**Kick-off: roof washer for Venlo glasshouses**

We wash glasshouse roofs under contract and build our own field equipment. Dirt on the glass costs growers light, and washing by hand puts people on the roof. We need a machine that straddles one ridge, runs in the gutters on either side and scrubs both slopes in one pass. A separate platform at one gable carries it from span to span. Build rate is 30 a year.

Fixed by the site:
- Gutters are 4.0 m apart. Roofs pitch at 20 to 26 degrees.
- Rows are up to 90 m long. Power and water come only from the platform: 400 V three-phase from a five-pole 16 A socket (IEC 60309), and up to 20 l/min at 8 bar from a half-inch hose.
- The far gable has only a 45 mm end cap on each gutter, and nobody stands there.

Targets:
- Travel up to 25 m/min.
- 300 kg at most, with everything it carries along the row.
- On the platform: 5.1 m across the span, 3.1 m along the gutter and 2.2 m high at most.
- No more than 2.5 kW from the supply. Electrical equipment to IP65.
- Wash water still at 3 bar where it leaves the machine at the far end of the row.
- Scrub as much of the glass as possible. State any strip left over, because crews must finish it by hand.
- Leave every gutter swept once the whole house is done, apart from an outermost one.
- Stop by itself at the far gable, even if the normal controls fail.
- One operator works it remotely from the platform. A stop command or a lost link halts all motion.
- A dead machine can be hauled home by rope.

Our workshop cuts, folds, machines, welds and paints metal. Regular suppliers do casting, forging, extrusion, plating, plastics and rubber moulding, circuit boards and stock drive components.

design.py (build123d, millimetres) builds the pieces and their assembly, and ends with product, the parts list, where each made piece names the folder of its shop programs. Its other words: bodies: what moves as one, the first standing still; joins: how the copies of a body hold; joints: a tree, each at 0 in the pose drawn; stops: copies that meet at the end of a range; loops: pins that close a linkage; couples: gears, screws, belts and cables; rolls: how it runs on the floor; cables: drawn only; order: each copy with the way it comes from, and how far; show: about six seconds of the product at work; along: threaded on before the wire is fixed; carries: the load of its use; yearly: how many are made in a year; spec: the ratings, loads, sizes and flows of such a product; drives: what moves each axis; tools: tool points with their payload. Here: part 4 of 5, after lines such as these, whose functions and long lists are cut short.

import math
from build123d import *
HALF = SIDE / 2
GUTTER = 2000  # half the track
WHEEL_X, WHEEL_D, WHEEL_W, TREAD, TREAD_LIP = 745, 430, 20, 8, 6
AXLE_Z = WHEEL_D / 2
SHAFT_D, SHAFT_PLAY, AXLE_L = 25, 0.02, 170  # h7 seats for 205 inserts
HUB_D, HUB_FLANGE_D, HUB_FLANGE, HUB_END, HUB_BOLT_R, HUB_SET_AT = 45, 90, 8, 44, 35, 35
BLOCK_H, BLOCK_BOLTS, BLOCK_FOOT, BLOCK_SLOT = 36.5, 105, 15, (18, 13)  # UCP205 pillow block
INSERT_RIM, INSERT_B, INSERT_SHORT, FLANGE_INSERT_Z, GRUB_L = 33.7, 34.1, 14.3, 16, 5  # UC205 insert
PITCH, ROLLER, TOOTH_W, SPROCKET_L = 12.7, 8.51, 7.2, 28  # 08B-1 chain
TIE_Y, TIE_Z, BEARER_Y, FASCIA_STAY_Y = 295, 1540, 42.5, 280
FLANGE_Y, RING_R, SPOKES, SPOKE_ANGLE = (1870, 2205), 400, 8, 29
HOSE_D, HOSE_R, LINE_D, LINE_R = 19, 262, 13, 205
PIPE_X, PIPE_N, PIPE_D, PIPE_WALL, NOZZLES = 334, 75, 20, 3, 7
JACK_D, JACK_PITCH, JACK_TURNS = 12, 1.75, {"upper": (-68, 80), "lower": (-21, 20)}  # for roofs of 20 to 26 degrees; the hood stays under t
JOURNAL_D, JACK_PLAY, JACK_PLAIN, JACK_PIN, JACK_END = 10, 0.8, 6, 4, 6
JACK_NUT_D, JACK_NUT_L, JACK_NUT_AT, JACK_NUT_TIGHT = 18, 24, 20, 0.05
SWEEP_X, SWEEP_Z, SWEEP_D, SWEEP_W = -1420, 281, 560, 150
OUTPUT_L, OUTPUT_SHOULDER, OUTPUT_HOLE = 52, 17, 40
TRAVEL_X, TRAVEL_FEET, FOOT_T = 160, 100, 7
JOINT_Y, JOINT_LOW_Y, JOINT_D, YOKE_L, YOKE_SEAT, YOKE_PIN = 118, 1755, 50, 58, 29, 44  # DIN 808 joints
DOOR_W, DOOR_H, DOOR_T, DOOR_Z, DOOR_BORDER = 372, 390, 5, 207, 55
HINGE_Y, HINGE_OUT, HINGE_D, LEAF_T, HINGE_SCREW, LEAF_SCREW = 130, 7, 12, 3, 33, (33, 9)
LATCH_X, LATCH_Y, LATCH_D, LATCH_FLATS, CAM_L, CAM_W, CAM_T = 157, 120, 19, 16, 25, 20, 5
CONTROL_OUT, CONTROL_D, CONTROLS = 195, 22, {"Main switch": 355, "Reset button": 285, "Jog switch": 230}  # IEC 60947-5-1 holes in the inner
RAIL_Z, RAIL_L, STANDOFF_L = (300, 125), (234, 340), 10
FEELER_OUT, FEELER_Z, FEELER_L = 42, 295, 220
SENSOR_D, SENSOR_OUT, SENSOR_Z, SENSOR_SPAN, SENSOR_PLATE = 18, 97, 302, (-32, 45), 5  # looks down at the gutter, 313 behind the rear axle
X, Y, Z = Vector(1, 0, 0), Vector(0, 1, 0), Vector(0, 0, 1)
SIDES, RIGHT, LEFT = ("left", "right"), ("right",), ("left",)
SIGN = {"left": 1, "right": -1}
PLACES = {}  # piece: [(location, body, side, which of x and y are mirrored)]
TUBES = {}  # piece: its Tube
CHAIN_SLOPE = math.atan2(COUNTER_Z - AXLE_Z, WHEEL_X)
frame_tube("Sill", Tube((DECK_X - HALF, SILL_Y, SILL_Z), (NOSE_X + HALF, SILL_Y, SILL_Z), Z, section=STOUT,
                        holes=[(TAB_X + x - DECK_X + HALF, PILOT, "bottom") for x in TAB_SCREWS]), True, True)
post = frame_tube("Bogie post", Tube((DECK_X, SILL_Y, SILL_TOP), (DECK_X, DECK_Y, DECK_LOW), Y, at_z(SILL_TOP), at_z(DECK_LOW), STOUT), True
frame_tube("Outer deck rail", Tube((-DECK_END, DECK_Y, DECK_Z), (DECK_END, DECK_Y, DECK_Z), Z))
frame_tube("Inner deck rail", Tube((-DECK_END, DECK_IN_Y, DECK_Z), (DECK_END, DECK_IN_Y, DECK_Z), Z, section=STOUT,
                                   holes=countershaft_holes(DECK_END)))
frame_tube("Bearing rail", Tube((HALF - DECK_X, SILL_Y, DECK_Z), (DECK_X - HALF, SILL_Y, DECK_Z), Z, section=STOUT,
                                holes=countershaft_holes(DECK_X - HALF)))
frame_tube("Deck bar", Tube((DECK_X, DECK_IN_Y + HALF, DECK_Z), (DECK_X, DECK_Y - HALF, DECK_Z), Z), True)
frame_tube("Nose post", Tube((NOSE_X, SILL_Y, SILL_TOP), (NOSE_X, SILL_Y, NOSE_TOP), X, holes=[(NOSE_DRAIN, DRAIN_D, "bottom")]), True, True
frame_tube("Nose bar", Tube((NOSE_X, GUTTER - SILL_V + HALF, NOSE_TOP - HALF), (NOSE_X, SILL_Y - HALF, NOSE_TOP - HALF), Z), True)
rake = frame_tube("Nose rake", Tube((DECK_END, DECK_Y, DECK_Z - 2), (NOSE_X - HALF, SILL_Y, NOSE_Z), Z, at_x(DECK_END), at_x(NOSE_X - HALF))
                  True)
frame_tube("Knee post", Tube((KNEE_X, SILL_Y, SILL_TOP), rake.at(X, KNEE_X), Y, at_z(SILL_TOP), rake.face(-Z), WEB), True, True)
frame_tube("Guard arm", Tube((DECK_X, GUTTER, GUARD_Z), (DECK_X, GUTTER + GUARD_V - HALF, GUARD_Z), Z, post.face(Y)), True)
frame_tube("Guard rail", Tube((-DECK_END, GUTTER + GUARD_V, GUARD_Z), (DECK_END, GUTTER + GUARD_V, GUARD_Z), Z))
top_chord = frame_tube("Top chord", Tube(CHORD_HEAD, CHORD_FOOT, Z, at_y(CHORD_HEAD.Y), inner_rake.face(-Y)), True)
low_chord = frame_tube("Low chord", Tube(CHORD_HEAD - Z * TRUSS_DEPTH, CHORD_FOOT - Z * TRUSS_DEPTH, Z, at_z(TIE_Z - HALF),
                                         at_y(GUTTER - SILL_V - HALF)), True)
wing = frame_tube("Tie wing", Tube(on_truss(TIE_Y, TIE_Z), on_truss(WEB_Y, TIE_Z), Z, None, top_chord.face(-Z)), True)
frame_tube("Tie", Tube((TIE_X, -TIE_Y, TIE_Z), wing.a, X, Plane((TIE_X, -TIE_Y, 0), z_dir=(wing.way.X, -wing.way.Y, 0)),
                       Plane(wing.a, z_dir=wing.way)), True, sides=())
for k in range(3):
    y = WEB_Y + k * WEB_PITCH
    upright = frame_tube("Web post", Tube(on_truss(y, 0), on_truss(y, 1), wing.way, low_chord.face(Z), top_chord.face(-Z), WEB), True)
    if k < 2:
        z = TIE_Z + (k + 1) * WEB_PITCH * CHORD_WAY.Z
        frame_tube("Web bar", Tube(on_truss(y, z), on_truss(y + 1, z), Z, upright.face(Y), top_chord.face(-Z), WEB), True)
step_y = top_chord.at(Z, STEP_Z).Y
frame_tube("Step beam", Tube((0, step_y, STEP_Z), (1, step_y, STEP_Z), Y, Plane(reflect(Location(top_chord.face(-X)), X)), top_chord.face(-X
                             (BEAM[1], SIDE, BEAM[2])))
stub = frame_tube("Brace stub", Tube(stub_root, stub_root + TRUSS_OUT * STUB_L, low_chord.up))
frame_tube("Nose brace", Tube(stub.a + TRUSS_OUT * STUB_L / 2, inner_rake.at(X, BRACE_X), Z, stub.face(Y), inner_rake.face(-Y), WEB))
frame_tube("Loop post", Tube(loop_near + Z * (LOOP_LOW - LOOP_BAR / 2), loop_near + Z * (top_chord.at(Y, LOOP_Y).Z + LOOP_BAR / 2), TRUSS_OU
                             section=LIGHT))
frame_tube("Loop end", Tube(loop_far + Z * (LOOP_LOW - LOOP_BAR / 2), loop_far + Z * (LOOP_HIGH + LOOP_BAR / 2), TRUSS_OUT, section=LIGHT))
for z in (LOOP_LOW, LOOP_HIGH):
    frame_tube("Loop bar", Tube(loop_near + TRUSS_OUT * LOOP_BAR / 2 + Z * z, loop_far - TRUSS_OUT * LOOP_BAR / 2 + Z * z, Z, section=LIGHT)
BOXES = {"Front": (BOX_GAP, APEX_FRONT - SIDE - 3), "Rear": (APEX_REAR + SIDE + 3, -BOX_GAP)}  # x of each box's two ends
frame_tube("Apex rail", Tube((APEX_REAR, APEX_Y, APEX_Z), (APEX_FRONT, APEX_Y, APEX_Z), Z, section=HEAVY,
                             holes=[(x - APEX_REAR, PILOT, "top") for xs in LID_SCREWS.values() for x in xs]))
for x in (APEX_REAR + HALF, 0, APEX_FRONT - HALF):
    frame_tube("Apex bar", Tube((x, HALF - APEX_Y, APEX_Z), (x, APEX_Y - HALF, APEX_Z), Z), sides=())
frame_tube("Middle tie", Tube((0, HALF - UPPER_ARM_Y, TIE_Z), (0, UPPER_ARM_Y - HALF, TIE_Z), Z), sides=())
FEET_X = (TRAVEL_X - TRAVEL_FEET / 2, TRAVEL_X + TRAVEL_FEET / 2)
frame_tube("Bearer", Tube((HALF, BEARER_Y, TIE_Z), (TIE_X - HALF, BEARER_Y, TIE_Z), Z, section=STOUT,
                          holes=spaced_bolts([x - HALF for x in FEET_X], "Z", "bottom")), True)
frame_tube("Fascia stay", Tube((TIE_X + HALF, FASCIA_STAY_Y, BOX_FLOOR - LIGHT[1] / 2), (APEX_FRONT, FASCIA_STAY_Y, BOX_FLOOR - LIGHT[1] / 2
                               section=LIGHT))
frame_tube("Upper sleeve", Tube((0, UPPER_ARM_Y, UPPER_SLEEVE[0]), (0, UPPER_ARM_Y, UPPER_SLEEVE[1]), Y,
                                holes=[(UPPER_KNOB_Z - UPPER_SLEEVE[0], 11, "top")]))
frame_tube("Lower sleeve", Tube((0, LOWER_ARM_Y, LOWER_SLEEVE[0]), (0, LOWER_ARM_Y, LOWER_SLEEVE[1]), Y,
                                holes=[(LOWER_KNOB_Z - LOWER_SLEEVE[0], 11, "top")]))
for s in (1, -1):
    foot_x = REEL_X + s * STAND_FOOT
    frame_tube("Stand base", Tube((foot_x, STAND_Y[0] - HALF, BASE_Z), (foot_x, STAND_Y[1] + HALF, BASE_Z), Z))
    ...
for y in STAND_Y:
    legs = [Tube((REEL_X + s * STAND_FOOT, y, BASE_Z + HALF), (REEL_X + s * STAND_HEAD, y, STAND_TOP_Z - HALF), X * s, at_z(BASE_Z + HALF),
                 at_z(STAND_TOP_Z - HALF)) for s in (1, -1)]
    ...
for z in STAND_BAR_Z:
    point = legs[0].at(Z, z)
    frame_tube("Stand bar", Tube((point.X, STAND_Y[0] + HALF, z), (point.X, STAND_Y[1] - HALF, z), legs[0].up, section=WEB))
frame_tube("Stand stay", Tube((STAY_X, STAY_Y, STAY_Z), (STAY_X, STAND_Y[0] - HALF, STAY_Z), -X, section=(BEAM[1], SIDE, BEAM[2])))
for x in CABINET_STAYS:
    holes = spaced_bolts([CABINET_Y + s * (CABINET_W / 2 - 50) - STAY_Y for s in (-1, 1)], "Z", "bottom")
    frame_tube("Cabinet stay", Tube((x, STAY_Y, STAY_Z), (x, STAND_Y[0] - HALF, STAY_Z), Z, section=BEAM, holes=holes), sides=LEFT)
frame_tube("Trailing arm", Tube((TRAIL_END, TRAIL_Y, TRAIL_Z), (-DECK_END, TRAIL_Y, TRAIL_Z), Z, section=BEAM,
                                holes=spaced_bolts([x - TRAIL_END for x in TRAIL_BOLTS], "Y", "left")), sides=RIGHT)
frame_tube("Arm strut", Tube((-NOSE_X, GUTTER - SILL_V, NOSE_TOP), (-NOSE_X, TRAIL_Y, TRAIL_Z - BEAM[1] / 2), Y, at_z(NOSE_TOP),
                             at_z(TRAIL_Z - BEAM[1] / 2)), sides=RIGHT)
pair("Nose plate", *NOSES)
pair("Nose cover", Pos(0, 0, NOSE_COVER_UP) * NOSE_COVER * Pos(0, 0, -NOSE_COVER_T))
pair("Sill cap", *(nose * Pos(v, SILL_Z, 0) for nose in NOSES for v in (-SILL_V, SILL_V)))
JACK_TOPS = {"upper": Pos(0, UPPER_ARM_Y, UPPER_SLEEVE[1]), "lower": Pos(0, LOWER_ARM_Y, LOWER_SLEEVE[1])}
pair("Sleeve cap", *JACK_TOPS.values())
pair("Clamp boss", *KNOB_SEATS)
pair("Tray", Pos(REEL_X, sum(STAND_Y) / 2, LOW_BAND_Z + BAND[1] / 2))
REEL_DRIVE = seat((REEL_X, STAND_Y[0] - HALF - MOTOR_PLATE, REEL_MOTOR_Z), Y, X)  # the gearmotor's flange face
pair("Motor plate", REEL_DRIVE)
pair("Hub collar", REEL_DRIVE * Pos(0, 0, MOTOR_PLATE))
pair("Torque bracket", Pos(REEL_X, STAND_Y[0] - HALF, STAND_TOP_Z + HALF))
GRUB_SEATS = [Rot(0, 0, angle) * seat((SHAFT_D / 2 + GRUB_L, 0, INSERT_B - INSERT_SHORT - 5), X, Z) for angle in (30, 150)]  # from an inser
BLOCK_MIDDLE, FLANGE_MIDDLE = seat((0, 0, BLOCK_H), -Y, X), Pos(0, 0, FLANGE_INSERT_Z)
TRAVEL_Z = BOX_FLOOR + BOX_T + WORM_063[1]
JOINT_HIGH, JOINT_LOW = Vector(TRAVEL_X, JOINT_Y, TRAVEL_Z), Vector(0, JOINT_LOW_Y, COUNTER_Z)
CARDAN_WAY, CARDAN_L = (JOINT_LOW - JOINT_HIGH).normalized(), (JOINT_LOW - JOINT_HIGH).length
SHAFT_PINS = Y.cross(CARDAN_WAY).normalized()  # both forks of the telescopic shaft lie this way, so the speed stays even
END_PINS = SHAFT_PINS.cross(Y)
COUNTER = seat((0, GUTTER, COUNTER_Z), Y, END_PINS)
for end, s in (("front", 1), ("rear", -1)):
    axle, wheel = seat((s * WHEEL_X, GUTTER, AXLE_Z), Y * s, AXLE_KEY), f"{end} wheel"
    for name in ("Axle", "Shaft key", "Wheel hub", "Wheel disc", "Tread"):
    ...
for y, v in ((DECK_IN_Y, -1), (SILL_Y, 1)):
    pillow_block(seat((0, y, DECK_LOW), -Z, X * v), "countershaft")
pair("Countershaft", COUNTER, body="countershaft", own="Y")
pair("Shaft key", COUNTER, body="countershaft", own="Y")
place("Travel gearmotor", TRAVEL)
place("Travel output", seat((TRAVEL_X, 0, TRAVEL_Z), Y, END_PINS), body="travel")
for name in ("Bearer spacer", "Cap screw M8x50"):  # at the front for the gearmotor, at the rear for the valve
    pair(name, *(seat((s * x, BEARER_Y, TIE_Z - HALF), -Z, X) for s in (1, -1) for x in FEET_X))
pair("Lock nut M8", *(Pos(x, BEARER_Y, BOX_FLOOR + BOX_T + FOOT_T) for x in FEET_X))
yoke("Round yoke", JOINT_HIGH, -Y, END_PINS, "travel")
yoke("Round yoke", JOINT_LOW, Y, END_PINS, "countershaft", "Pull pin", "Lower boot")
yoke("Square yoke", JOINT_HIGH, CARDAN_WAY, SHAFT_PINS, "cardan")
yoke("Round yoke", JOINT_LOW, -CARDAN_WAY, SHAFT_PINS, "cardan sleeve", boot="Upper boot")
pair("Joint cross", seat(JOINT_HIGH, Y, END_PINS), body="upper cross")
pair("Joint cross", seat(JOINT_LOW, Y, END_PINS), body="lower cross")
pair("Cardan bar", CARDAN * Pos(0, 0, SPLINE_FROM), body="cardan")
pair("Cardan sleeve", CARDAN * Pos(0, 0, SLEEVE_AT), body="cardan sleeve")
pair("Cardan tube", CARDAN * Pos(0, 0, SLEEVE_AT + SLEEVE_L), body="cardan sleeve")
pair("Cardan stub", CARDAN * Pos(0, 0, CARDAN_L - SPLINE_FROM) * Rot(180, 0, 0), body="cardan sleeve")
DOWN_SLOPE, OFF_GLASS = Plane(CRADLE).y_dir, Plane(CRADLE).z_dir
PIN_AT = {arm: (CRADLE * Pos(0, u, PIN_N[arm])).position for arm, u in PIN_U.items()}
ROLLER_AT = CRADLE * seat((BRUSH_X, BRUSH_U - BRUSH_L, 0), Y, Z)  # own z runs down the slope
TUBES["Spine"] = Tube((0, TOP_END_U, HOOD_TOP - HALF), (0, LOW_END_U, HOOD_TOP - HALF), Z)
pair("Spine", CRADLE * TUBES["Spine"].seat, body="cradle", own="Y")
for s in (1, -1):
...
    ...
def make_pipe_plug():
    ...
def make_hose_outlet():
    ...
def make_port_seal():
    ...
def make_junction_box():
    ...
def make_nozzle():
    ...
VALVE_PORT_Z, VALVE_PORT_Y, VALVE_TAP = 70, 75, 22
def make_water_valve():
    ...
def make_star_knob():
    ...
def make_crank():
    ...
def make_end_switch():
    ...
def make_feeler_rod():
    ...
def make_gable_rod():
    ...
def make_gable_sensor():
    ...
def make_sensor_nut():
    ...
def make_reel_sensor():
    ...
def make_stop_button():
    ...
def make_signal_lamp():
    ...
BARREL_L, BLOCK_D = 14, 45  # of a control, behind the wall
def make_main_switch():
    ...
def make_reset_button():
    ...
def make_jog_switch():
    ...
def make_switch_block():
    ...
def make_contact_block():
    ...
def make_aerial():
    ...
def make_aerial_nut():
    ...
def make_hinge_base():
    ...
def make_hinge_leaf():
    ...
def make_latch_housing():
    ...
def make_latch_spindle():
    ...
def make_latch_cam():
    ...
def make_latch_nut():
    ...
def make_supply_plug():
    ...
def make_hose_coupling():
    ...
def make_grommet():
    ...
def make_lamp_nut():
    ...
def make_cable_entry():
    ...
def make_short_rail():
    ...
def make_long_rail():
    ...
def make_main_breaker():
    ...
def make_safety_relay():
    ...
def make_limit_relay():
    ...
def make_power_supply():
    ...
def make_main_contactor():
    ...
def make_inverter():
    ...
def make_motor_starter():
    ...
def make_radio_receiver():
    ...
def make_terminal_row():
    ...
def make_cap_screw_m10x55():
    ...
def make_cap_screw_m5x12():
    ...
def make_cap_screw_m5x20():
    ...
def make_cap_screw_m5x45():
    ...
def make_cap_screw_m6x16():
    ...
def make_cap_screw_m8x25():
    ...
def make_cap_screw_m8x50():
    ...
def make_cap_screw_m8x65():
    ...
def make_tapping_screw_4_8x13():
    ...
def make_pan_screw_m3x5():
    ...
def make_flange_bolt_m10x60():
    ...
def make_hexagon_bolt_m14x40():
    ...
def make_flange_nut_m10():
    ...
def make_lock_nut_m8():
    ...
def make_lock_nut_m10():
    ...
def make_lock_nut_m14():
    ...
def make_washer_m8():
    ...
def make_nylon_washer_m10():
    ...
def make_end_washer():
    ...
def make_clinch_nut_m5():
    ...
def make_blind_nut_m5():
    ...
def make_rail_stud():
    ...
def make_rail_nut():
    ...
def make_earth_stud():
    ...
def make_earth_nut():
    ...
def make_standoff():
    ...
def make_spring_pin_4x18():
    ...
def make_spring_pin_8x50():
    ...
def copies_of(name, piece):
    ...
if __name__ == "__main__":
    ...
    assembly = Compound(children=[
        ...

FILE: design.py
        *copies_of("Guard tab", make_guard_tab()),  # Guard tab
        *copies_of("Guard hanger", make_guard_hanger()),  # Guard hanger
        *copies_of("Tapping screw 4.8x13", make_tapping_screw_4_8x13()),  # Tapping screw 4.8x13
        *copies_of("Rear chain", make_rear_chain()),  # Rear chain
        *copies_of("Flange bolt M10x60", make_flange_bolt_m10x60()),  # Flange bolt M10x60
        *copies_of("Block spacer", make_block_spacer()),  # Block spacer
        *copies_of("Flange nut M10", make_flange_nut_m10()),  # Flange nut M10
        *copies_of("Countershaft", make_countershaft()),  # Countershaft
        *copies_of("Travel gearmotor", make_travel_gearmotor()),  # Travel gearmotor
        *copies_of("Travel output", make_travel_output()),  # Travel output
        *copies_of("Bearer spacer", make_bearer_spacer()),  # Bearer spacer
        *copies_of("Cap screw M8x50", make_cap_screw_m8x50()),  # Cap screw M8x50
        *copies_of("Lock nut M8", make_lock_nut_m8()),  # Lock nut M8
        *copies_of("Round yoke", make_round_yoke()),  # Round yoke
        *copies_of("Spring pin 8x50", make_spring_pin_8x50()),  # Spring pin 8x50
        *copies_of("Pull pin", make_pull_pin()),  # Pull pin
        *copies_of("Lower boot", make_lower_boot()),  # Lower boot
        *copies_of("Square yoke", make_square_yoke()),  # Square yoke
        *copies_of("Upper boot", make_upper_boot()),  # Upper boot
        *copies_of("Joint cross", make_joint_cross()),  # Joint cross
        *copies_of("Cardan bar", make_cardan_bar()),  # Cardan bar
        *copies_of("Cardan sleeve", make_cardan_sleeve()),  # Cardan sleeve
        *copies_of("Cardan tube", make_cardan_tube()),  # Cardan tube
        *copies_of("Cardan stub", make_cardan_stub()),  # Cardan stub
        *copies_of("Spine", make_spine()),  # Spine
        *copies_of("Cradle rail", make_cradle_rail()),  # Cradle rail
        *copies_of("Spray pipe", make_spray_pipe()),  # Spray pipe
        *copies_of("Nozzle", make_nozzle()),  # Nozzle
        *copies_of("Pipe plug", make_pipe_plug()),  # Pipe plug
        *copies_of("Pipe inlet", make_pipe_inlet()),  # Pipe inlet
        *copies_of("Slotted lug", make_slotted_lug()),  # Slotted lug
        *copies_of("Pivot lug", make_pivot_lug()),  # Pivot lug
        *copies_of("Lower end plate", make_lower_end_plate()),  # Lower end plate
        *copies_of("Upper end plate", make_upper_end_plate()),  # Upper end plate
        *copies_of("Upper hood", make_upper_hood()),  # Upper hood
        *copies_of("Lower hood", make_lower_hood()),  # Lower hood
        *copies_of("Brush gearmotor", make_brush_gearmotor()),  # Brush gearmotor
        *copies_of("Brush output", make_brush_output()),  # Brush output
        *copies_of("Cap screw M8x25", make_cap_screw_m8x25()),  # Cap screw M8x25
        *copies_of("Earth stud", make_earth_stud()),  # Earth stud
        *copies_of("Earth nut", make_earth_nut()),  # Earth nut
        *copies_of("Roller core", make_roller_core()),  # Roller core
        *copies_of("Brush sleeve", make_brush_sleeve()),  # Brush sleeve
        *copies_of("Drive plug", make_drive_plug()),  # Drive plug
        *copies_of("Stub plug", make_stub_plug()),  # Stub plug
        *copies_of("Roller stub", make_roller_stub()),  # Roller stub
        *copies_of("Cap screw M6x16", make_cap_screw_m6x16()),  # Cap screw M6x16
        *copies_of("Flange bearing", make_flange_bearing()),  # Flange bearing
        *copies_of("Flange insert", make_flange_insert()),  # Flange insert
        *copies_of("Flange grub screw", make_flange_grub_screw()),  # Flange grub screw
        *copies_of("Hexagon bolt M14x40", make_hexagon_bolt_m14x40()),  # Hexagon bolt M14x40
        *copies_of("Lock nut M14", make_lock_nut_m14()),  # Lock nut M14
        *copies_of("Upper arm", make_upper_arm()),  # Upper arm
        *copies_of("Jack nut", make_jack_nut()),  # Jack nut
        *copies_of("Upper jack screw", make_upper_jack_screw()),  # Upper jack screw
        *copies_of("Nylon washer M10", make_nylon_washer_m10()),  # Nylon washer M10
        *copies_of("Crank", make_crank()),  # Crank
        *copies_of("Jack collar", make_jack_collar()),  # Jack collar
        *copies_of("Spring pin 4x18", make_spring_pin_4x18()),  # Spring pin 4x18
        *copies_of("Cap screw M10x55", make_cap_screw_m10x55()),  # Cap screw M10x55
        *copies_of("Lock nut M10", make_lock_nut_m10()),  # Lock nut M10
        *copies_of("Lower arm", make_lower_arm()),  # Lower arm
        *copies_of("Lower jack screw", make_lower_jack_screw()),  # Lower jack screw
        *copies_of("Star knob", make_star_knob()),  # Star knob
        *copies_of("Cowl plate", make_cowl_plate()),  # Cowl plate
        *copies_of("Cowl band", make_cowl_band()),  # Cowl band
        *copies_of("Cowl cover", make_cowl_cover()),  # Cowl cover
        *copies_of("Washer M8", make_washer_m8()),  # Washer M8
        *copies_of("Arm spacer", make_arm_spacer()),  # Arm spacer
        *copies_of("Gutter gearmotor", make_gutter_gearmotor()),  # Gutter gearmotor
        *copies_of("Gutter output", make_gutter_output()),  # Gutter output
        *copies_of("Gutter brush", make_gutter_brush()),  # Gutter brush
        *copies_of("End washer", make_end_washer()),  # End washer
        *copies_of("Reel hub", make_reel_hub()),  # Reel hub
        *copies_of("Reel ring", make_reel_ring()),  # Reel ring
        *copies_of("Spoke", make_spoke()),  # Spoke
        *copies_of("Drum", make_drum()),  # Drum
        *copies_of("Drum bar", make_drum_bar()),  # Drum bar
        *copies_of("Hose coil", make_hose_coil()),  # Hose coil
        *copies_of("Cable coil", make_cable_coil()),  # Cable coil
        *copies_of("Cable shaft", make_cable_shaft()),  # Cable shaft
        *copies_of("Reel shaft", make_reel_shaft()),  # Reel shaft
        *copies_of("Reel key", make_reel_key()),  # Reel key
        *copies_of("Screw plug", make_screw_plug()),  # Screw plug
        *copies_of("Port ring", make_port_ring()),  # Port ring
        *copies_of("Port seal", make_port_seal()),  # Port seal
        *copies_of("Hose outlet", make_hose_outlet()),  # Hose outlet
        *copies_of("Junction box", make_junction_box()),  # Junction box
        *copies_of("Cap screw M5x12", make_cap_screw_m5x12()),  # Cap screw M5x12
        *copies_of("Reel sprocket", make_reel_sprocket()),  # Reel sprocket
        *copies_of("Reel gearmotor", make_reel_gearmotor()),  # Reel gearmotor
        *copies_of("Reel output", make_reel_output()),  # Reel output
        *copies_of("Torque limiter", make_torque_limiter()),  # Torque limiter
        *copies_of("Reel chain", make_reel_chain()),  # Reel chain
        *copies_of("Chain guard A", make_chain_guard_a()),  # Chain guard A
        *copies_of("Guard end", make_guard_end()),  # Guard end
        *copies_of("Clinch nut M5", make_clinch_nut_m5()),  # Clinch nut M5
        *copies_of("Chain guard B", make_chain_guard_b()),  # Chain guard B
        *copies_of("Slip ring", make_slip_ring()),  # Slip ring
        *copies_of("Slip ring rotor", make_slip_ring_rotor()),  # Slip ring rotor
        *copies_of("Rotary union", make_rotary_union()),  # Rotary union
        *copies_of("Rotary union rotor", make_rotary_union_rotor()),  # Rotary union rotor
        *copies_of("Supply plug", make_supply_plug()),  # Supply plug
        *copies_of("Hose coupling", make_hose_coupling()),  # Hose coupling
        *copies_of("Grommet", make_grommet()),  # Grommet
        *copies_of("Front trough", make_front_trough()),  # Front trough
        *copies_of("Front lid", make_front_lid()),  # Front lid
        *copies_of("Box end", make_box_end()),  # Box end
        *copies_of("Rear trough", make_rear_trough()),  # Rear trough
        *copies_of("Rear lid", make_rear_lid()),  # Rear lid
        *copies_of("Fascia", make_fascia()),  # Fascia
        *copies_of("Water valve", make_water_valve()),  # Water valve
        *copies_of("Cabinet floor", make_cabinet_floor()),  # Cabinet floor
        *copies_of("Cabinet shell", make_cabinet_shell()),  # Cabinet shell
        *copies_of("Cabinet front", make_cabinet_front()),  # Cabinet front
        *copies_of("Cabinet roof", make_cabinet_roof()),  # Cabinet roof
        *copies_of("Door gasket", make_door_gasket()),  # Door gasket
        *copies_of("Door", make_door()),  # Door
        *copies_of("Door panel", make_door_panel()),  # Door panel
        *copies_of("Hinge base", make_hinge_base()),  # Hinge base
        *copies_of("Hinge leaf", make_hinge_leaf()),  # Hinge leaf
        *copies_of("Blind nut M5", make_blind_nut_m5()),  # Blind nut M5
        *copies_of("Latch housing", make_latch_housing()),  # Latch housing
        *copies_of("Latch nut", make_latch_nut()),  # Latch nut
        *copies_of("Latch spindle", make_latch_spindle()),  # Latch spindle
        *copies_of("Latch cam", make_latch_cam()),  # Latch cam
        *copies_of("Main switch", make_main_switch()),  # Main switch
        *copies_of("Switch block", make_switch_block()),  # Switch block
        *copies_of("Reset button", make_reset_button()),  # Reset button
        *copies_of("Contact block", make_contact_block()),  # Contact block
        *copies_of("Jog switch", make_jog_switch()),  # Jog switch
        *copies_of("Aerial", make_aerial()),  # Aerial
        *copies_of("Aerial nut", make_aerial_nut()),  # Aerial nut
        *copies_of("Stay spacer", make_stay_spacer()),  # Stay spacer
        *copies_of("Cap screw M8x65", make_cap_screw_m8x65()),  # Cap screw M8x65
        *copies_of("Cable entry", make_cable_entry()),  # Cable entry
        *copies_of("Signal lamp", make_signal_lamp()),  # Signal lamp
        *copies_of("Lamp nut", make_lamp_nut()),  # Lamp nut
        *copies_of("Standoff", make_standoff()),  # Standoff
        *copies_of("Pan screw M3x5", make_pan_screw_m3x5()),  # Pan screw M3x5
        *copies_of("Rail stud", make_rail_stud()),  # Rail stud
        *copies_of("Rail nut", make_rail_nut()),  # Rail nut
        *copies_of("Short rail", make_short_rail()),  # Short rail
        *copies_of("Long rail", make_long_rail()),  # Long rail
        *copies_of("Controller board", make_controller_board()),  # Controller board
        *copies_of("Main breaker", make_main_breaker()),  # Main breaker
        *copies_of("Safety relay", make_safety_relay()),  # Safety relay
        *copies_of("Limit relay", make_limit_relay()),  # Limit relay
        *copies_of("Power supply", make_power_supply()),  # Power supply
        *copies_of("Main contactor", make_main_contactor()),  # Main contactor
        *copies_of("Radio receiver", make_radio_receiver()),  # Radio receiver
        *copies_of("Inverter", make_inverter()),  # Inverter
        *copies_of("Motor starter", make_motor_starter()),  # Motor starter
        *copies_of("Terminal row", make_terminal_row()),  # Terminal row
        *copies_of("End switch", make_end_switch()),  # End switch
        *copies_of("Feeler rod", make_feeler_rod()),  # Feeler rod
        *copies_of("Cap screw M5x45", make_cap_screw_m5x45()),  # Cap screw M5x45
        *copies_of("Gable rod", make_gable_rod()),  # Gable rod
        *copies_of("Splash pad", make_splash_pad()),  # Splash pad
        *copies_of("Cap screw M5x20", make_cap_screw_m5x20()),  # Cap screw M5x20
        *copies_of("Sensor bracket", make_sensor_bracket()),  # Sensor bracket
        *copies_of("Gable sensor", make_gable_sensor()),  # Gable sensor
        *copies_of("Sensor nut", make_sensor_nut()),  # Sensor nut
        *copies_of("Reel sensor", make_reel_sensor()),  # Reel sensor
        *copies_of("Stop button", make_stop_button()),  # Stop button
    ])


# ---------------------------------------------------------------- Pieces

# Every cut edge and tube end is deburred. Frame, cradles and reels are TIG welded in jigs; beside a weld 6061 yields at 115 MPa, and the frame reaches 35, or 67 with a wheel on a 25 step.
ALLOY, SOFT_TUBE, SHEET, STAINLESS = "aluminium 6061-T6", "aluminium 6063-T6", "aluminium 5052-H32", "stainless steel 304"
GREY, BLACK = "#a3a5a8 paint", "#17181b paint"
MADE = {  # material, finish
    **{name: (ALLOY, "aluminium") for name in TUBES},
    **{name: (ALLOY, BLACK) for name in ("Spine", "Cradle rail")},
    "Nip guard": (SOFT_TUBE, BLACK),
    "Run guard": (SOFT_TUBE, BLACK),
    "Guard hanger": (SOFT_TUBE, BLACK),
    "Upper arm": (ALLOY, "anodised aluminium"),
    "Lower arm": (ALLOY, "black anodised aluminium"),
    **{name: (ALLOY, "aluminium") for name in ("Roller core", "Spray pipe", "Hub collar", "Drum bar", *SPACER_SIZES)},
    "Reel ring": (SOFT_TUBE, "aluminium"),
    **{name: (SHEET, "aluminium") for name in ("Nose plate", "Tray", "Motor plate", "Torque bracket", "Drum", "Chain guard A", "Chain guard B",
                                               "Guard end", "Cowl plate", "Cowl band", "Nose cover", "Sill cap", "Sleeve cap", "Sensor bracket")},
    **{name: (SHEET, BLACK) for name in ("Lower end plate", "Upper end plate", "Pivot lug", "Slotted lug", "Upper hood", "Lower hood", "Guard tab", "Guard lip")},
    **{name: (SHEET, GREY) for name in ("Front trough", "Rear trough", "Box end", "Front lid", "Rear lid")},
    **{name: (SHEET, "#d6cdbd paint") for name in ("Cabinet floor", "Cabinet shell", "Cabinet front", "Cabinet roof", "Door", "Door panel")},
    **{name: (ALLOY, "aluminium") for name in ("Clamp boss", "Reel hub", "Drive plug", "Stub plug", "Port ring")},
    "Jack nut": ("brass C360", "brass"),
    **{name: (STAINLESS, "stainless steel") for name in ("Axle", "Countershaft", "Wheel hub", "Roller stub", "Reel shaft", "Cable shaft",
                                                         "Upper jack screw", "Lower jack screw", "Jack collar")},
    **{name: ("mild steel S235", "zinc steel") for name in ("Cardan bar", "Nut bar")},
    **{name: ("mild steel S235", BLACK) for name in ("Cardan sleeve", "Cardan tube", "Cardan stub")},  # square and seat stay bare, and are greased
    **{name: ("rubber EPDM", "black rubber") for name in ("Tread", "Splash pad")},
    "Door gasket": ("foam", "black EPDM foam"),  # closed-cell and soft, ASTM D1056 2A0
    "Fascia": (SHEET, "aluminium"),
    "Wheel disc": (ALLOY, "#6d6762 paint"),
    "Cowl cover": ("ASA", "#b4b3ae plastic"),
    "Controller board": ("FR4", "green plastic"),
}


def thread(male, d, pitch, start, end):
    return {"male": male, "d": d, "pitch": pitch, "from": list(start), "to": list(end)}


def unit(name, material, finish, grams, *threads):
    return {"bought": name, "material": material, "finish": finish, "grams": grams, **({"threads": list(threads)} if threads else {})}


def gearmotor_pieces(piece, name, grams, shaft_grams):
    return {f"{piece} gearmotor": unit(name, "aluminium", "dark grey paint", grams),
            f"{piece} output": unit(name, "steel", "steel", shaft_grams, thread(False, 6, 1, (0, 0, OUTPUT_L), (0, 0, OUTPUT_L - 16)))}


def set_thread(hub):
    return thread(False, 6, 1, (-hub / 2, 0, SPROCKET_L / 2), (-SHAFT_D / 2, 0, SPROCKET_L / 2))


def grub_threads(middle):
    return [thread(False, 6, 0.75, (middle * grub * Pos(0, 0, -0.65)).position, (middle * grub * Pos(0, 0, -GRUB_L)).position) for grub in GRUB_SEATS]


UCP, UCFL = "stainless insert ball bearing UC205 in a cast foot P205, two grub screws", "stainless insert ball bearing UC205 in a cast two-bolt housing FL205, two grub screws"
GRUB_THREAD = thread(True, 6, 0.75, (0, 0, 0), (0, 0, -GRUB_L))
TRAVEL_UNIT = "worm gearmotor NMRV063 60:1, two output shafts, 400 V 550 W four-pole motor with spring brake and encoder, IP65"
JOINT_UNIT = "universal joint DIN 808, 50 across, bores 25 round or 20 square, plated, with a rubber boot where it runs in the open"
UNION, SLIP_RING = "rotary union for water, M16x1.5, 10 bar, with torque peg and hose clamp nut", "enclosed slip ring, 5 ways 400 V 16 A, IP65, earth ring bonded to its rotor, with torque peg, cable gland and a potted, sheathed rotor lead"
END_SWITCH = "rod lever limit switch 24 V, trips at 15 degrees, positive opening at 25, spring return, IP67"
HINGE, LATCH = "screw-on cabinet hinge 80 long, with a riveted pin", "quarter-turn latch 19 for a square key, IP65"
FEED_THREAD, PORT_THREAD, FITTING_THREAD = (thread(True, PORT_D, PORT_PITCH, (0, 0, 0), (0, 0, -length)) for length in (11, 12, FITTING_L))
OUTLET_THREAD = thread(True, PORT_D, PORT_PITCH, (0, 0, 0), (0, 0, -8))
HEAD_THREAD, RING_THREAD = thread(True, CONTROL_D, 1.5, (0, 0, 0), (0, 0, -BARREL_L)), thread(False, CONTROL_D, 1.5, (0, 0, 0), (0, 0, BARREL_L))
STANDARDS = {"Cap screw": "ISO4762", "Hexagon bolt": "ISO4017", "Tapping screw": "TAPPING", "Set screw": "ISO4026", "Pan screw": "ISO7045",
             "Lock nut": "ISO7040", "Washer": "ISO7089"}

BOUGHT = {  # screws that go into a tapped hole, and all set screws, get medium thread locker
    **{name: {"bought": f"{standard} {name.split()[-1]}", "material": "stainless steel A2", "finish": "stainless steel"}
       for kind, standard in STANDARDS.items() for name in PLACES if name.startswith(kind)},
    "Nylon washer M10": {"bought": "NYLON M10"},
    "Clinch nut M5": {"bought": "CLINCH M5"},
    "Blind nut M5": unit("self-clinching cap nut M5 with a closed end, 11 long", "stainless steel", "stainless steel", 3,
                         thread(False, 5, 0.8, (0, 0, -0.9), (0, 0, 8.1))),
    "Standoff": unit("self-clinching pillar M3 x 10 with a closed end", "steel", "zinc steel", 1,
                     thread(False, 3, 0.5, (0, 0, STANDOFF_L), (0, 0, STANDOFF_L - 4))),
    "Port seal": {"bought": "ORING 25x2.5", "material": "rubber EPDM", "finish": "black rubber"},
    "Rail stud": {"bought": "STUD M5x8"},
    "Rail nut": {"bought": "ISO4032 M5"},
    "Earth stud": {"bought": "STUD M6x16"},
    "Earth nut": {"bought": "ISO4032 M6"},
    "End washer": unit("thick washer 6.4 x 30 x 2, stainless", "stainless steel", "stainless steel", 10),
    "Flange bolt M10x60": unit("hex flange bolt M10 x 60, class 8.8, zinc plated, DIN 6921", "steel", "zinc steel", 51,
                               thread(True, 10, 1.5, (0, 0, -34), (0, 0, -60))),
    "Flange bolt M10x30": unit("hex flange bolt M10 x 30, class 8.8, zinc plated, DIN 6921", "steel", "zinc steel", 33,
                               thread(True, 10, 1.5, (0, 0, 0), (0, 0, -30))),
    "Flange nut M10": unit("serrated flange nut M10, class 8, zinc plated, DIN 6923", "steel", "zinc steel", 13,
                           thread(False, 10, 1.5, (0, 0, 0), (0, 0, 10))),
    "Spring pin 4x18": unit("slotted spring pin ISO 8752 4 x 18, heavy duty, stainless", "stainless spring steel 301", "stainless steel", 1.1),
    "Pull pin": unit("quick-release pin 8 for a grip of 50, two balls freed by a push button, stainless, shears at 28 kN", "stainless steel 304", "stainless steel", 35),
    "Crank": unit("hand crank 80 with a revolving ball knob, bore 10, cross-drilled", "aluminium", "aluminium", 50),
    "Spring pin 8x50": unit("slotted spring pin ISO 8752 8 x 50, heavy duty", "spring steel", "steel", 11),
    "Shaft key": unit("parallel key DIN6885 A 8 x 7 x 80", "steel C45", "steel", 34),
    "Reel key": unit("parallel key DIN6885 A 8 x 7 x 125", "steel C45", "steel", 54),
    "Pillow block": unit(UCP, "cast iron", "dark grey paint", 715),
    "Block insert": unit(UCP, "stainless steel 440C", "bright steel", 100, *grub_threads(BLOCK_MIDDLE)),
    "Block grub screw": unit(UCP, "steel", "blackened steel", 1, GRUB_THREAD),
    "Flange bearing": unit(UCFL, "cast iron", "dark grey paint", 535),
    "Flange insert": unit(UCFL, "stainless steel 440C", "bright steel", 100, *grub_threads(FLANGE_MIDDLE)),
    "Flange grub screw": unit(UCFL, "steel", "blackened steel", 1, GRUB_THREAD),
    "Sprocket": unit("sprocket 08B-1, 15 teeth, bore 25, keyway 8, plated", "steel C45", "zinc steel", 300, set_thread(HUB_D)),
    "Reel sprocket": unit("sprocket 08B-1, 19 teeth, bore 25, keyway 8, plated", "steel C45", "zinc steel", 596, set_thread(60)),
    "Torque limiter": unit("friction torque limiter for steady slip, set to 8 N m, with sprocket 08B-1, 15 teeth, bore 18", "steel", "zinc steel",
                           600),
    **{name: unit("roller chain 08B-1, simplex, 154 pitches, nickel plated", "steel", "nickel", 1370) for name in ("Front chain", "Rear chain")},
    "Reel chain": unit("roller chain 08B-1, simplex, 72 pitches, nickel plated", "steel", "nickel", 640),
    "Travel gearmotor": unit(TRAVEL_UNIT, "aluminium", "dark grey paint", 15500),
    "Travel output": unit(TRAVEL_UNIT, "steel", "steel", 800),
    **gearmotor_pieces("Brush", "worm gearmotor NMRV040 15:1 with output flange, 400 V 370 W two-pole motor, IP65", 7300, 320),
    **gearmotor_pieces("Gutter", "worm gearmotor NMRV040 10:1 with output flange, 400 V 180 W four-pole motor, IP65", 6200, 320),
    **gearmotor_pieces("Reel", "worm gearmotor NMRV040 30:1 with output flange, 400 V 120 W four-pole motor, IP65", 5900, 320),
    "Round yoke": unit(JOINT_UNIT, "steel", "zinc steel", 440),
    "Square yoke": unit(JOINT_UNIT, "steel", "zinc steel", 460),
    "Joint cross": unit(JOINT_UNIT, "steel", "steel", 130),
    "Lower boot": unit(JOINT_UNIT, "rubber", "black rubber", 20),
    "Upper boot": unit(JOINT_UNIT, "rubber", "black rubber", 21),
    "Brush sleeve": unit("roller brush 380 x 1980, nylon tufts on a sleeve for a 70 tube", "nylon bristle", "#b99a76 plastic", 6500),
    "Gutter brush": unit("wheel brush 560 x 150, polypropylene tufts, keyed hub of bore 18", "polypropylene bristle", "#857448 plastic", 2400),
    "Hose coil": {**unit("water line: coil of rubber hose 13 x 19, 10 bar, 100 m", "rubber", "black rubber", 19000), "tube": HOSE_D},
    "Cable coil": unit("reeling cable 5 x 1.5 mm2, polyurethane, 100 m", "copper and polyurethane", "#e9a013 plastic", 20000),
    "Rotary union": unit(UNION, "brass", "brass", 550),
    "Rotary union rotor": unit(UNION, "stainless steel", "stainless steel", 70, FEED_THREAD),
    "Slip ring": unit(SLIP_RING, "aluminium", "dark grey paint", 420),
    "Slip ring rotor": unit(SLIP_RING, "stainless steel", "stainless steel", 70, FEED_THREAD),
    "Screw plug": unit("screw plug DIN910 M16x1.5, stainless, hexagon head 17", "stainless steel", "stainless steel", 38, PORT_THREAD),
    "Pipe plug": unit("fine-thread hexagon screw DIN 961 M16x1.5 x 25, stainless", "stainless steel", "stainless steel", 75, FITTING_THREAD),
    "Pipe inlet": unit("bulkhead hose connector M16x1.5 with clamp nut, hose 10 x 15, stainless", "stainless steel", "stainless steel", 85,
                       FITTING_THREAD),
    "Hose outlet": unit("hose connector M16x1.5 with a captive face seal and clamp nut, hose 13 x 19, stainless", "stainless steel", "stainless steel",
                        90, OUTLET_THREAD),
    "Junction box": unit("junction box 90 x 75 x 45, IP66, five terminals 400 V 2.5 mm2, two M20 cable glands", "PC", "light grey plastic", 170),
    "Nozzle": unit("clip-on flat spray nozzle for 20 pipe, 110 degrees, 0.6 l/min at 3 bar", "acetal", "black plastic", 14),
    "Water valve": unit("solenoid water valve 24 V 8 W, coil IP65, with strainer, four-way manifold and hose clamp nuts", "PA6-GF30", "black plastic", 1100,
                        *(thread(False, 8, 1.25, (x - TRAVEL_X, s * BEARER_Y, 0), (x - TRAVEL_X, s * BEARER_Y, VALVE_TAP)) for x in FEET_X
                          for s in (1, -1))),
    "Star knob": unit("star knob 50, M10x20 stud, DIN 6336", "PA6-GF30 on a steel stud", "black plastic", 58,
                      thread(True, 10, 1.5, (0, 0, 0), (0, 0, -KNOB_STUD))),
    "End switch": unit(END_SWITCH, "zinc", "grey paint", 240),
    "Feeler rod": unit(END_SWITCH, "stainless steel", "stainless steel", 70),
    "Gable rod": unit(END_SWITCH, "stainless steel", "stainless steel", 77),
    "Gable sensor": unit("ultrasonic sensor M18, 24 V, output on only while an echo comes from 200 to 340 mm, IP67", "PBT", "black plastic", 60,
                         thread(True, SENSOR_D, 1, (0, 0, SENSOR_SPAN[0]), (0, 0, -SENSOR_SPAN[0]))),
    "Sensor nut": unit("thin nut M18x1", "PBT", "black plastic", 2, thread(False, SENSOR_D, 1, (0, 0, 0), (0, 0, 4))),
    "Reel sensor": unit("inductive proximity sensor 40 x 40, 24 V, 20 mm on aluminium, IP67", "PBT", "black plastic", 130),
    "Main switch": unit("main switch handle for a 22 hole, takes a padlock, IP65", "PA6", "red plastic", 50, HEAD_THREAD),
    "Reset button": unit("push button head for a 22 hole, flush, IP65", "PA6", "blue plastic", 15, HEAD_THREAD),
    "Jog switch": unit("selector head for a 22 hole, three positions, spring return, IP65", "PA6", "black plastic", 19, HEAD_THREAD),
    "Switch block": unit("load-break switch 400 V 16 A, four poles and an earth terminal, with ring nut", "PA6", "black plastic", 90, RING_THREAD),
    "Contact block": unit("contact block 24 V, two closing contacts, with ring nut", "PA6", "grey plastic", 34, RING_THREAD),
    "Aerial": unit("whip aerial 433 MHz with a sealed M12 foot and coaxial lead, IP67", "stainless steel and PC", "black plastic", 40,
                   thread(True, AERIAL_D, 1, (0, 0, 0), (0, 0, -BARREL_L))),
    "Aerial nut": unit("thin nut M12x1", "nickel-plated brass", "nickel", 4, thread(False, AERIAL_D, 1, (0, 0, 0), (0, 0, 4))),
    "Hinge base": unit(HINGE, "zinc", "#d6cdbd paint", 45),
    "Hinge leaf": unit(HINGE, "zinc", "#d6cdbd paint", 38),
    "Latch housing": unit(LATCH, "zinc", "chrome", 22, thread(True, LATCH_D, 1, (0, 0, 0), (0, 0, 0.2 - GRIP))),
    "Latch spindle": unit(LATCH, "zinc", "chrome", 14, thread(False, 5, 0.8, (0, 0, 0.2 - GRIP - CAM_T), (0, 0, 13.2 - GRIP - CAM_T))),
    "Latch nut": unit("thin nut M19x1", "steel", "zinc steel", 3, thread(False, LATCH_D, 1, (0, 0, 0), (0, 0, 3))),
    "Latch cam": unit("flat cam 25 for a quarter-turn latch, square 8", "steel", "zinc steel", 9),
    "Stop button": unit("enclosed stop station 68 x 68, red latching mushroom, two opening contacts 24 V, IP65", "PC", "light grey plastic", 170),
    "Signal lamp": unit("signal lamp on a stem, LED 24 V 3 W, M20x1.5, IP65", "PC", "white plastic", 220,
                        thread(True, 20, 1.5, (0, 0, 0), (0, 0, -14))),
    "Supply plug": unit("industrial mains plug IEC 60309, five poles, 400 V 16 A, IP67, with cable gland and clamp", "PA6", "grey plastic", 160),
    "Hose coupling": unit("quick coupling for a half-inch water hose", "brass", "brass", 170),
    "Grommet": unit("rubber grommet for a 32 hole in 1.5 sheet, bore 25", "rubber", "black rubber", 3),
    "Lamp nut": unit("lock nut M20x1.5", "PA6", "grey plastic", 3, thread(False, 20, 1.5, (0, 0, 0), (0, 0, 5))),
    "Cable entry": unit("cable entry plate with strain relief, 20 ways, IP65", "rubber", "black rubber", 150),
    "Short rail": unit("top-hat rail EN 60715 35 x 7.5, 234 long", "steel", "zinc steel", 76),
    "Long rail": unit("top-hat rail EN 60715 35 x 7.5, 340 long", "steel", "zinc steel", 111),
    "Main breaker": unit("circuit breaker 400 V, three poles, C10, rail clip", "PA6", "light grey plastic", 360),
    "Safety relay": unit("safety relay 24 V, two channels, monitored reset, rail clip", "PA6", "yellow plastic", 190),
    "Limit relay": unit("safety relay 24 V, two channels for sensors, three safety contacts, rail clip", "PA6", "yellow plastic", 190),
    "Power supply": unit("power supply 230 V to 24 V 60 W, rail clip", "PC", "light grey plastic", 300),
    "Main contactor": unit("contactor 400 V 12 A, coil 24 V, rail clip", "PA6", "dark grey plastic", 480),
    "Inverter": unit("frequency inverter 400 V 0.75 kW with safe torque off and brake output, rail clip", "PC", "dark grey plastic", 900),
    "Motor starter": unit("hybrid motor starter 400 V 2.4 A with overload trip and fault contact, control 24 V, rail clip", "PA6", "light grey plastic", 210),
    "Radio receiver": unit("safety radio receiver 24 V, three channels, start contact, two stop contacts, aerial socket, rail clip", "PC",
                           "light grey plastic", 260),
    "Terminal row": unit("terminal row 2.5 mm2, 23 double-deck and 4 double earth terminals, rail clip", "PA6", "grey plastic", 460),
}
PIECES = {name: BOUGHT[name] if name in BOUGHT else {"folder": name.lower().replace(" ", "_"), "material": MADE[name][0], "finish": MADE[name][1]}
          for name in PLACES}
PIECES["Jack nut"]["threads"] = [thread(False, JACK_D, JACK_PITCH, Y * -JACK_NUT_D / 2, Y * JACK_NUT_D / 2)]
for arm, pin in STOP_PIN_AT.items():  # greased
    PIECES[f"{arm.capitalize()} jack screw"]["threads"] = [thread(True, JACK_D, JACK_PITCH, Z * (pin - JACK_END), Z * -JACK_PLAIN)]


def copies(*names, side=None, body=None):
    """The names of the copies of these pieces (both hands of a tube), on one side or body if that is given."""
    found = [piece for name in names for piece in (name, f"{name} A", f"{name} B") if piece in PLACES]
    return [f"{piece}-{k + 1}" for piece in found
            for k, (_, on, at, _) in enumerate(PLACES[piece]) if side in (None, at) and (body is None or on in (body, f"{at} {body}"))]


def one(name, side=None, body=None):
    return copies(name, side=side, body=body)[0]


def entry(copy):
    piece, _, number = copy.rpartition("-")
    return piece, *PLACES[piece][int(number) - 1]


def mirrored(vector, side):
    return [round(v, 4) for v in (vector.X, SIGN[side] * vector.Y, vector.Z)]


def line_of(copy):
    """A tube's two ends; any other piece's origin, twice."""
    piece, spot, *_ = entry(copy)
    return spot.position, (spot * Pos(TUBES[piece].length if piece in TUBES else 0, 0, 0)).position


LINES = {copy: line_of(copy) for copy in copies(*PLACES)}


def apart(copy, other):
    """How near an end of one copy comes to the line of the other."""
    def reach(point, a, b):
        run = b - a
        return (a + run * min(max((point - a).dot(run) / (run.dot(run) or 1), 0), 1) - point).length

    return min(reach(p, *LINES[other]) for p in LINES[copy])


def near(copy, name, count=1):
    """The copies of a piece that lie nearest to this copy."""
    return sorted(copies(*name.split(", ")), key=lambda other: apart(copy, other))[:count]


def joined(how, *pairs):
    """Each copy of the first piece is joined to the nearest copy (or copies) of the second."""
    return [[copy, other, how] for first, second, *count in pairs for copy in copies(first) for other in near(copy, second, *count)]


BODIES = {"frame": []}
for copy in LINES:
    BODIES.setdefault(entry(copy)[2], []).append(copy)

DECK_RAILS, LEGS = "Outer deck rail, Inner deck rail", "Stand leg, Stop leg"
JOINS = joined(  # TIG welds
    "weld", ("Bogie post", "Sill"), ("Bogie post", DECK_RAILS), ("Deck bar", DECK_RAILS, 2), ("Bearing rail", "Deck bar", 2), ("Nose post", "Sill"),
    ("Nose bar", "Nose post", 2),
    ("Nose rake", DECK_RAILS), ("Nose rake", "Nose post"), ("Knee post", "Sill"), ("Knee post", "Nose rake"), ("Guard arm", "Bogie post"),
    ("Guard arm", "Guard rail"), ("Nose plate", "Nose post", 2), ("Nose cover", "Nose rake", 2), ("Sill cap", "Sill"), ("Sensor bracket", "Nose plate"),
    ("Sleeve cap", "Upper sleeve, Lower sleeve"), ("Stop leg", "Stand base"), ("Stop leg", "Stand top"), ("Guard tab", "Nip guard"),
    ("Top chord", "Apex rail"), ("Top chord", "Nose rake"), ("Low chord", "Tie wing"), ("Low chord", "Sill"), ("Tie wing", "Tie"),
    ("Tie wing", "Top chord"),
    ("Web post", "Top chord"), ("Web post", "Low chord"), ("Web bar", "Web post"), ("Web bar", "Top chord"), ("Step beam", "Top chord", 2),
    ("Brace stub", "Low chord"), ("Nose brace", "Brace stub"), ("Nose brace", "Nose rake"), ("Loop post", "Top chord"), ("Loop post", "Low chord"),
    ("Loop bar", "Loop post"), ("Loop bar", "Loop end"),
    ("Apex bar", "Apex rail", 2), ("Upper sleeve", "Apex rail"), ("Middle tie", "Upper sleeve", 2), ("Bearer", "Middle tie"), ("Bearer", "Tie"),
    ("Fascia stay", "Tie"), ("Fascia stay", "Fascia"), ("Lower sleeve", "Outer deck rail"), ("Clamp boss", "Upper sleeve, Lower sleeve"),
    ("Stand base", DECK_RAILS, 2), ("Front strut", "Stand base"), ("Front strut", "Top chord"), ("Rear strut", "Stand base"),
    ("Rear strut", "Top chord"), ("Stand leg", "Stand base"), ("Stand leg", "Stand top, Guard top"),
    ("Low band", LEGS, 2), ("High band", LEGS, 2), ("Guard band", LEGS, 2), ("Stand bar", LEGS, 2),
    ("Stand stay", "Step beam"), ("Stand stay", "Stand leg"),
    ("Cabinet stay", "Step beam"), ("Cabinet stay", "Guard band, Stand leg"), ("Tray", "Low band", 2), ("Motor plate", "Low band"),
    ("Motor plate", "Guard band"), ("Hub collar", "Motor plate"), ("Torque bracket", "Guard top"),
    ("Trailing arm", "Deck bar"), ("Arm strut", "Trailing arm"), ("Arm strut", "Nose post"), ("Fascia", "Apex bar"), ("Cowl band", "Cowl plate"),
    ("Spine", "Lower end plate"), ("Spine", "Upper end plate"), ("Cradle rail", "Lower end plate"), ("Cradle rail", "Upper end plate"),
    ("Pivot lug", "Spine"), ("Slotted lug", "Spine"),
    ("Spoke", "Reel hub"), ("Spoke", "Reel ring"), ("Drum bar", "Drum"), ("Cardan stub", "Cardan tube"), ("Cardan sleeve", "Cardan tube"),
    ("Drive plug", "Roller core"), ("Stub plug", "Roller core"), ("Door panel", "Door"),
    ("Cabinet shell", "Cabinet floor"), ("Cabinet shell", "Cabinet roof"), ("Cabinet front", "Cabinet shell"), ("Cabinet front", "Cabinet floor"),
    ("Cabinet front", "Cabinet roof"))
# Each star's first spoke crosses the drum's gap, and its last lies on a bar
JOINS += [[spoke, near(spoke, "Drum bar" if k % SPOKES == SPOKES - 1 else "Drum")[0], "weld"] for k, spoke in enumerate(copies("Spoke")) if k % SPOKES]
HUNG = dict(zip(copies("Guard hanger"), zip(copies("Run guard"), copies("Guard lip"))))
JOINS += [[part, guard, "weld"] for hanger, (guard, lip) in HUNG.items() for part in (hanger, lip)]
BOX_ENDS = {box: copies("Box end")[2 * k:2 * k + 2] for k, box in enumerate(BOXES)}
JOINS += [[end, one(f"{box} trough"), "weld"] for box, ends in BOX_ENDS.items() for end in ends]
# The troughs' sides are the web of the truss at the apex
JOINS += [[one(f"{box} trough"), tube, "weld"] for k, box in enumerate(BOXES) for tube in copies("Apex rail") + [copies("Tie")[k]]]
SHELLS = [shell for side in SIDES for shell in sorted(copies("Chain guard", side=side), key=lambda copy: -LINES[copy][0].X)]
SHELL_PARTS = {shell: (copies("Guard end")[2 * k:2 * k + 2], copies("Clinch nut M5")[2 * k:2 * k + 2]) for k, shell in enumerate(SHELLS)}
JOINS += [[part, shell, how] for shell, parts in SHELL_PARTS.items() for how, some in zip(("weld", "press"), parts) for part in some]
EARTHED = dict(zip([*copies("Upper end plate"), *(f"{name}-1" for name in ("Motor plate", "Cabinet shell", "Cabinet floor", "Door panel"))],
                   zip(copies("Earth stud"), copies("Earth nut"))))
# Studs, pillars and sheet nuts clinch: the sheet flows into a groove of their shank, which is drawn plain
JOINS += [[stud, plate_copy, "press"] for plate_copy, (stud, _) in EARTHED.items()]
JOINS += joined("press", ("Shaft key", "Axle, Countershaft"), ("Reel key", "Reel shaft, Cable shaft"), ("Standoff", "Cabinet shell"),
                ("Rail stud", "Cabinet shell"), ("Roller stub", "Stub plug"))
for pins, hosts, how in (("Blind nut M5", "Cabinet front, Door", "press"), ("Spring pin 8x50", "Round yoke, Square yoke", "press"),
                         ("Spring pin 4x18", "Upper jack screw, Lower jack screw", "press"),
                         ("Jack nut", "Upper arm, Lower arm", "press"), ("Pull pin", "Round yoke", "snap")):
    JOINS += [[pin, next(host for host in near(pin, hosts, 4) if entry(host)[2] == entry(pin)[2]), how] for pin in copies(*pins.split(", "))]
PIPE_NOZZLES = {pipe: copies("Nozzle")[k * NOZZLES:(k + 1) * NOZZLES] for k, pipe in enumerate(copies("Spray pipe"))}
JOINS += [[nozzle, pipe, "clamp"] for pipe, nozzles in PIPE_NOZZLES.items() for nozzle in nozzles]
JOINS += joined("overmould", ("Tread", "Wheel disc"))
JOINS += joined("glue", ("Door gasket", "Cabinet front")) + joined("linked", ("Hose coil", "Drum"), ("Cable coil", "Drum"))
JOINS += joined("snap", ("Cable entry", "Cabinet floor"))
JOINS += joined("rests", ("Supply plug", "Tray"), ("Hose coupling", "Tray"))
BOX_GROMMETS = {"Front": copies("Grommet")[:1], "Rear": copies("Grommet")[1:]}
JOINS += [[grommet, one(f"{box} trough"), "snap"] for box, grommets in BOX_GROMMETS.items() for grommet in grommets]
JOINS += [[copy, one(("Short rail", "Long rail")[rail]), "snap"] for name, (_, rail, _) in SWITCHGEAR.items() for copy in copies(name)]


# ---------------------------------------------------------------- Motion

def hinge(name, on, at, axis, side, **more):
    moves = f"{side} {name}"
    return {"name": moves, "type": "hinge", "on": on if on in ("frame", "travel") else f"{side} {on}", "moves": moves, "at": mirrored(at, side),
            "axis": list(axis) if axis == Y else mirrored(axis, side), **more}

JOINTS = [{"name": "travel", "type": "hinge", "on": "frame", "moves": "travel", "at": [TRAVEL_X, 0, TRAVEL_Z], "axis": [0, 1, 0]},
          hinge("gutter brush", "frame", Vector(SWEEP_X, GUTTER, SWEEP_Z), Y, "right")]
HINGE_AT = (DOOR * HINGES[0]).position
DOOR_OPEN = round(90 + math.degrees(math.asin((HINGE_AT.Y + LEAF_T / 2 - step_y - HALF) / (DOOR_W + HINGE_OUT))), 1)  # to the step beam
JOINTS.append(hinge("door", "frame", HINGE_AT, -Z, "left", range=[0, DOOR_OPEN], after={latch: 90 for latch in LATCHES}, holds_by="hand"))
JOINTS += [{"name": latch, "type": "hinge", "on": "left door", "moves": latch, "at": list((DOOR * spot).position), "axis": [1, 0, 0], "range": [0, 90],
            "holds_by": [one("Latch spindle", body=latch), housing]} for (latch, spot), housing in zip(LATCHES.items(), copies("Latch housing"))]
FEELER_SWING = {"feeler": [-60, 60], "gable feeler": [-50, 0]}  # the rear heads are set to work one way
LOOPS, COUPLES, STOPS = [], [], [{"joint": "left door", "at": DOOR_OPEN, "between": ["Door-1", one("Step beam", "left")]}]
DRIVES = [{"joint": "travel", "by": ["Travel gearmotor-1", "Travel output-1"], "rated": 130, "peak": 170, "speed": 111, "brake": True},  # the inverter limits torque and speed: 25 m/min
          {"joint": "right gutter brush", "by": ["Gutter gearmotor-1", "Gutter output-1"], "rated": 10, "peak": 20, "speed": 840}]
for side in SIDES:
    JOINTS += [hinge("upper cross", "travel", JOINT_HIGH, END_PINS, side), hinge("cardan", "upper cross", JOINT_HIGH, SHAFT_PINS, side),
               {**hinge("cardan sleeve", "cardan", JOINT_LOW, CARDAN_WAY, side), "type": "slide"},  # takes up the frame's flexing
               hinge("lower cross", "cardan sleeve", JOINT_LOW, SHAFT_PINS, side), hinge("countershaft", "frame", COUNTER.position, Y, side)]
    LOOPS += [{"between": [f"{side} lower cross", f"{side} countershaft"], "at": mirrored(JOINT_LOW + END_PINS * s * (FORK_GAP + JOINT_D) / 4, side),
               "axis": mirrored(END_PINS, side)} for s in (1, -1)]
    for k, (end, s) in enumerate((("front", 1), ("rear", -1))):
        JOINTS.append(hinge(f"{end} wheel", "frame", Vector(s * WHEEL_X, GUTTER, AXLE_Z), Y, side))
        COUPLES.append({"follows": f"{side} {end} wheel", "drive": f"{side} countershaft", "belt": one(f"{end.capitalize()} chain", side),
                        "between": [one("Sprocket", side, f"{end} wheel"), copies("Sprocket", side=side, body="countershaft")[k]]})
    for k, arm in enumerate(("upper", "lower")):
        body = f"{side} {arm} arm"
        nut, bar = one("Jack nut", side, f"{arm} arm"), one(f"{arm.capitalize()} arm", side)
        JOINTS += [{"name": body, "type": "slide", "on": "frame", "moves": body, "at": mirrored(PIN_AT[arm], side), "axis": [0, 0, 1],
                    "range": ARM_RANGE[arm], "holds_by": [copies("Star knob", side=side)[k], bar]},
                   hinge(f"{arm} crank", "frame", JACK_TOPS[arm].position, -Z, side, range=[360 * turns for turns in JACK_TURNS[arm]])]
        COUPLES.append({"follows": body, "drive": f"{side} {arm} crank", "ratio": JACK_PITCH / 360,
                        "between": [nut, one(f"{arm.capitalize()} jack screw", side)]})
        STOPS += [{"joint": body, "at": at, "between": meet}
                  for at, meet in zip(ARM_RANGE[arm], ([nut, one("Jack collar", side, f"{arm} crank")], [bar, copies("Sleeve cap", side=side)[k]]))]
    JOINTS += [hinge("cradle", "lower arm", PIN_AT["lower"], X, side), hinge("brush", "cradle", ROLLER_AT.position, DOWN_SLOPE * SIGN[side], side)]
    LOOPS.append({"between": [f"{side} cradle", f"{side} upper arm"], "type": "slot", "at": mirrored(PIN_AT["upper"], side), "axis": [1, 0, 0],
                  "along": mirrored(Y, side)})
    JOINTS += [hinge("reel motor", "frame", REEL_DRIVE.position, Y, side), hinge("reel", "frame", DRUM.position, Y, side),
               *(hinge(name, "frame", (FEELERS[name] * Pos(0, 0, FEELER_OUT)).position, Y, side, range=swing, holds_by="load")
                 for name, swing in FEELER_SWING.items()),  # the switch's own spring brings it back
               hinge("feed", "reel", FEED.position, Y, side)]
    LOOPS.append({"between": ["frame", f"{side} feed"], "type": "slot",
                  "at": mirrored((FEED * Pos(0, -BLOCK_H - BRACKET_T / 2, PEG_AT)).position, side), "axis": [0, 0, 1], "along": [0, 1, 0]})
    # The motor runs only to wind in, and faster than the line comes; the limiter slips then, and when the line is pulled off. Here it turns as one piece
    COUPLES.append({"follows": f"{side} reel", "drive": f"{side} reel motor", "belt": one("Reel chain", side),
                    "between": [one("Reel sprocket", side), one("Torque limiter", side)]})
    DRIVES += [{"joint": f"{side} brush", "by": copies("Brush gearmotor", "Brush output", side=side), "rated": 15, "peak": 30, "speed": 1120},
               {"joint": f"{side} reel motor", "by": copies("Reel gearmotor", "Reel output", side=side), "rated": 8, "peak": 8, "speed": 280}]  # the gearmotor gives 17; the limiter passes 8


# ---------------------------------------------------------------- Order of assembly

def put(names, *moves, own=False, **where):
    """Steps that bring in these pieces. The moves lead from the place outward: as for the left front copy, or with own in each copy's axes."""
    steps = {}
    for copy in names if isinstance(names, list) else copies(*names.split(", "), **where):
        _, spot, _, _, signs = entry(copy)
        ways = [(spot * Pos(move)).position - spot.position if own else Vector(*(v * s for v, s in zip(move, signs))) for move in moves]
        steps.setdefault(tuple(tuple(round(v, 2) + 0.0 for v in way) for way in ways), []).append(copy)
    return [{"put": group, **route(path)} for path, group in steps.items()]


def route(path):
    ways = [Vector(way) for way in path]
    return {"path": [list(way) for way in ways]} if len(ways) > 1 else {"from": list(ways[0].normalized()),
            "travel": round(ways[0].length)} if ways else {}


def screws(name, owner, count, travel=70):
    """The screws of that kind nearest to a copy, each driven along its own axis."""
    return put(near(owner, name, count), Z * travel, own=True)


def together(names, *moves, side="left"):
    return [{"put": names, **route([mirrored(move, side) for move in moves])}]


def group(name, steps, *moves, side="left"):
    """Built on the bench, then brought in as one."""
    return [{"group": name, "steps": steps}] + together([f"@{name}"], *moves, side=side)


def wound(names):
    return [{"put": [copy], "in_place": "wound"} for copy in names]


def with_insert(housing, *moves, side):
    return together([housing, *near(housing, "Block insert"), *near(housing, "Block grub screw", 2)], *moves, side=side)


def bolt_down(blocks, *nut_moves):
    return [step for housing in blocks for step in screws("Flange bolt M10x60", housing, 2, 65) + put(near(housing, "Flange nut M10", 2), *nut_moves)]


def bolt_flange(motor):
    """The nuts slip in sideways behind the flange."""
    return screws("Cap screw M8x25", motor, 4, 60) + put(near(motor, "Lock nut M8", 4), Z * 13.5, X * 90, own=True)


def earthed(plate_copy):
    stud, nut = EARTHED[plate_copy]
    return put([stud], Z * -20, own=True) + put([nut], Z * 20, own=True)


def blocks_of(side, body):
    return [ring.replace("Block insert", "Pillow block") for ring in copies("Block insert", side=side, body=body)]


def bogie_steps(side):
    steps = put("Outer deck rail", side=side) + put("Lower sleeve", Y * -40, Z * 200, side=side)
    steps += put(near(one("Lower sleeve", side), "Clamp boss"), Z * 60, own=True)
    for names, way in (("Deck bar", Z), ("Bearing rail", Z), ("Inner deck rail", -Y), ("Bogie post", -Z), ("Sill", -Z), ("Nose post", Z),
                       ("Nose bar", Z), ("Nose rake", Z)):
        steps += put(names, way * 300, side=side)
    steps += put("Knee post", Vector(rake.way.Y, -rake.way.X, 0).normalized() * -150, side=side) + put("Guard arm", Y * 200, side=side)
    steps += put("Guard rail", Y * 100, side=side)
    steps += put("Nose plate, Nose cover, Sill cap", Z * 60, own=True, side=side) + put(near(one("Lower sleeve", side), "Sleeve cap"), Z * 30)
    return steps + put("Sensor bracket", X * -60, side=side)


def wheel_steps(side, end, s):
    mine = dict(side=side, body=f"{end} wheel")
    steps = put("Axle", **mine) + put("Shaft key", X * 30, own=True, **mine) + put("Wheel hub", Z * 120, own=True, **mine)
    tyred = put("Wheel disc", **mine) + put("Tread", Z * 30, own=True, **mine)
    steps += group(f"{side} {end} disc", tyred, Y * -120 * s, side=side)
    steps += put("Cap screw M8x20", Z * 90, own=True, **mine) + put("Sprocket", Z * -100, own=True, **mine)
    steps += put("Set screw M6x10", Z * 30, own=True, **mine)
    (guard,), (tab,) = (near(one("Axle", **mine), name) for name in ("Nip guard", "Guard tab"))
    steps += group(guard.lower(), put([guard]) + put([tab], Y * 30, own=True), down_the_chain(s) * -100, side=side)
    blocks = blocks_of(**mine)
    steps += with_insert(blocks[0], Y * -60, side=side) + with_insert(blocks[1], Y * 60, side=side)
    bars = near(guard, "Nut bar", 2)
    steps = put(bars, X * -500, own=True) + group(f"{side} {end} wheel", steps, Z * -500) + screws("Flange bolt M10x30", guard, 4, 40)
    return steps + screws("Cap screw M6x130", guard, 2, 140) + screws("Tapping screw 4.8x13", tab, 2, 30)


def down_the_chain(s):
    return Vector(s * math.cos(CHAIN_SLOPE), 0, -math.sin(CHAIN_SLOPE))
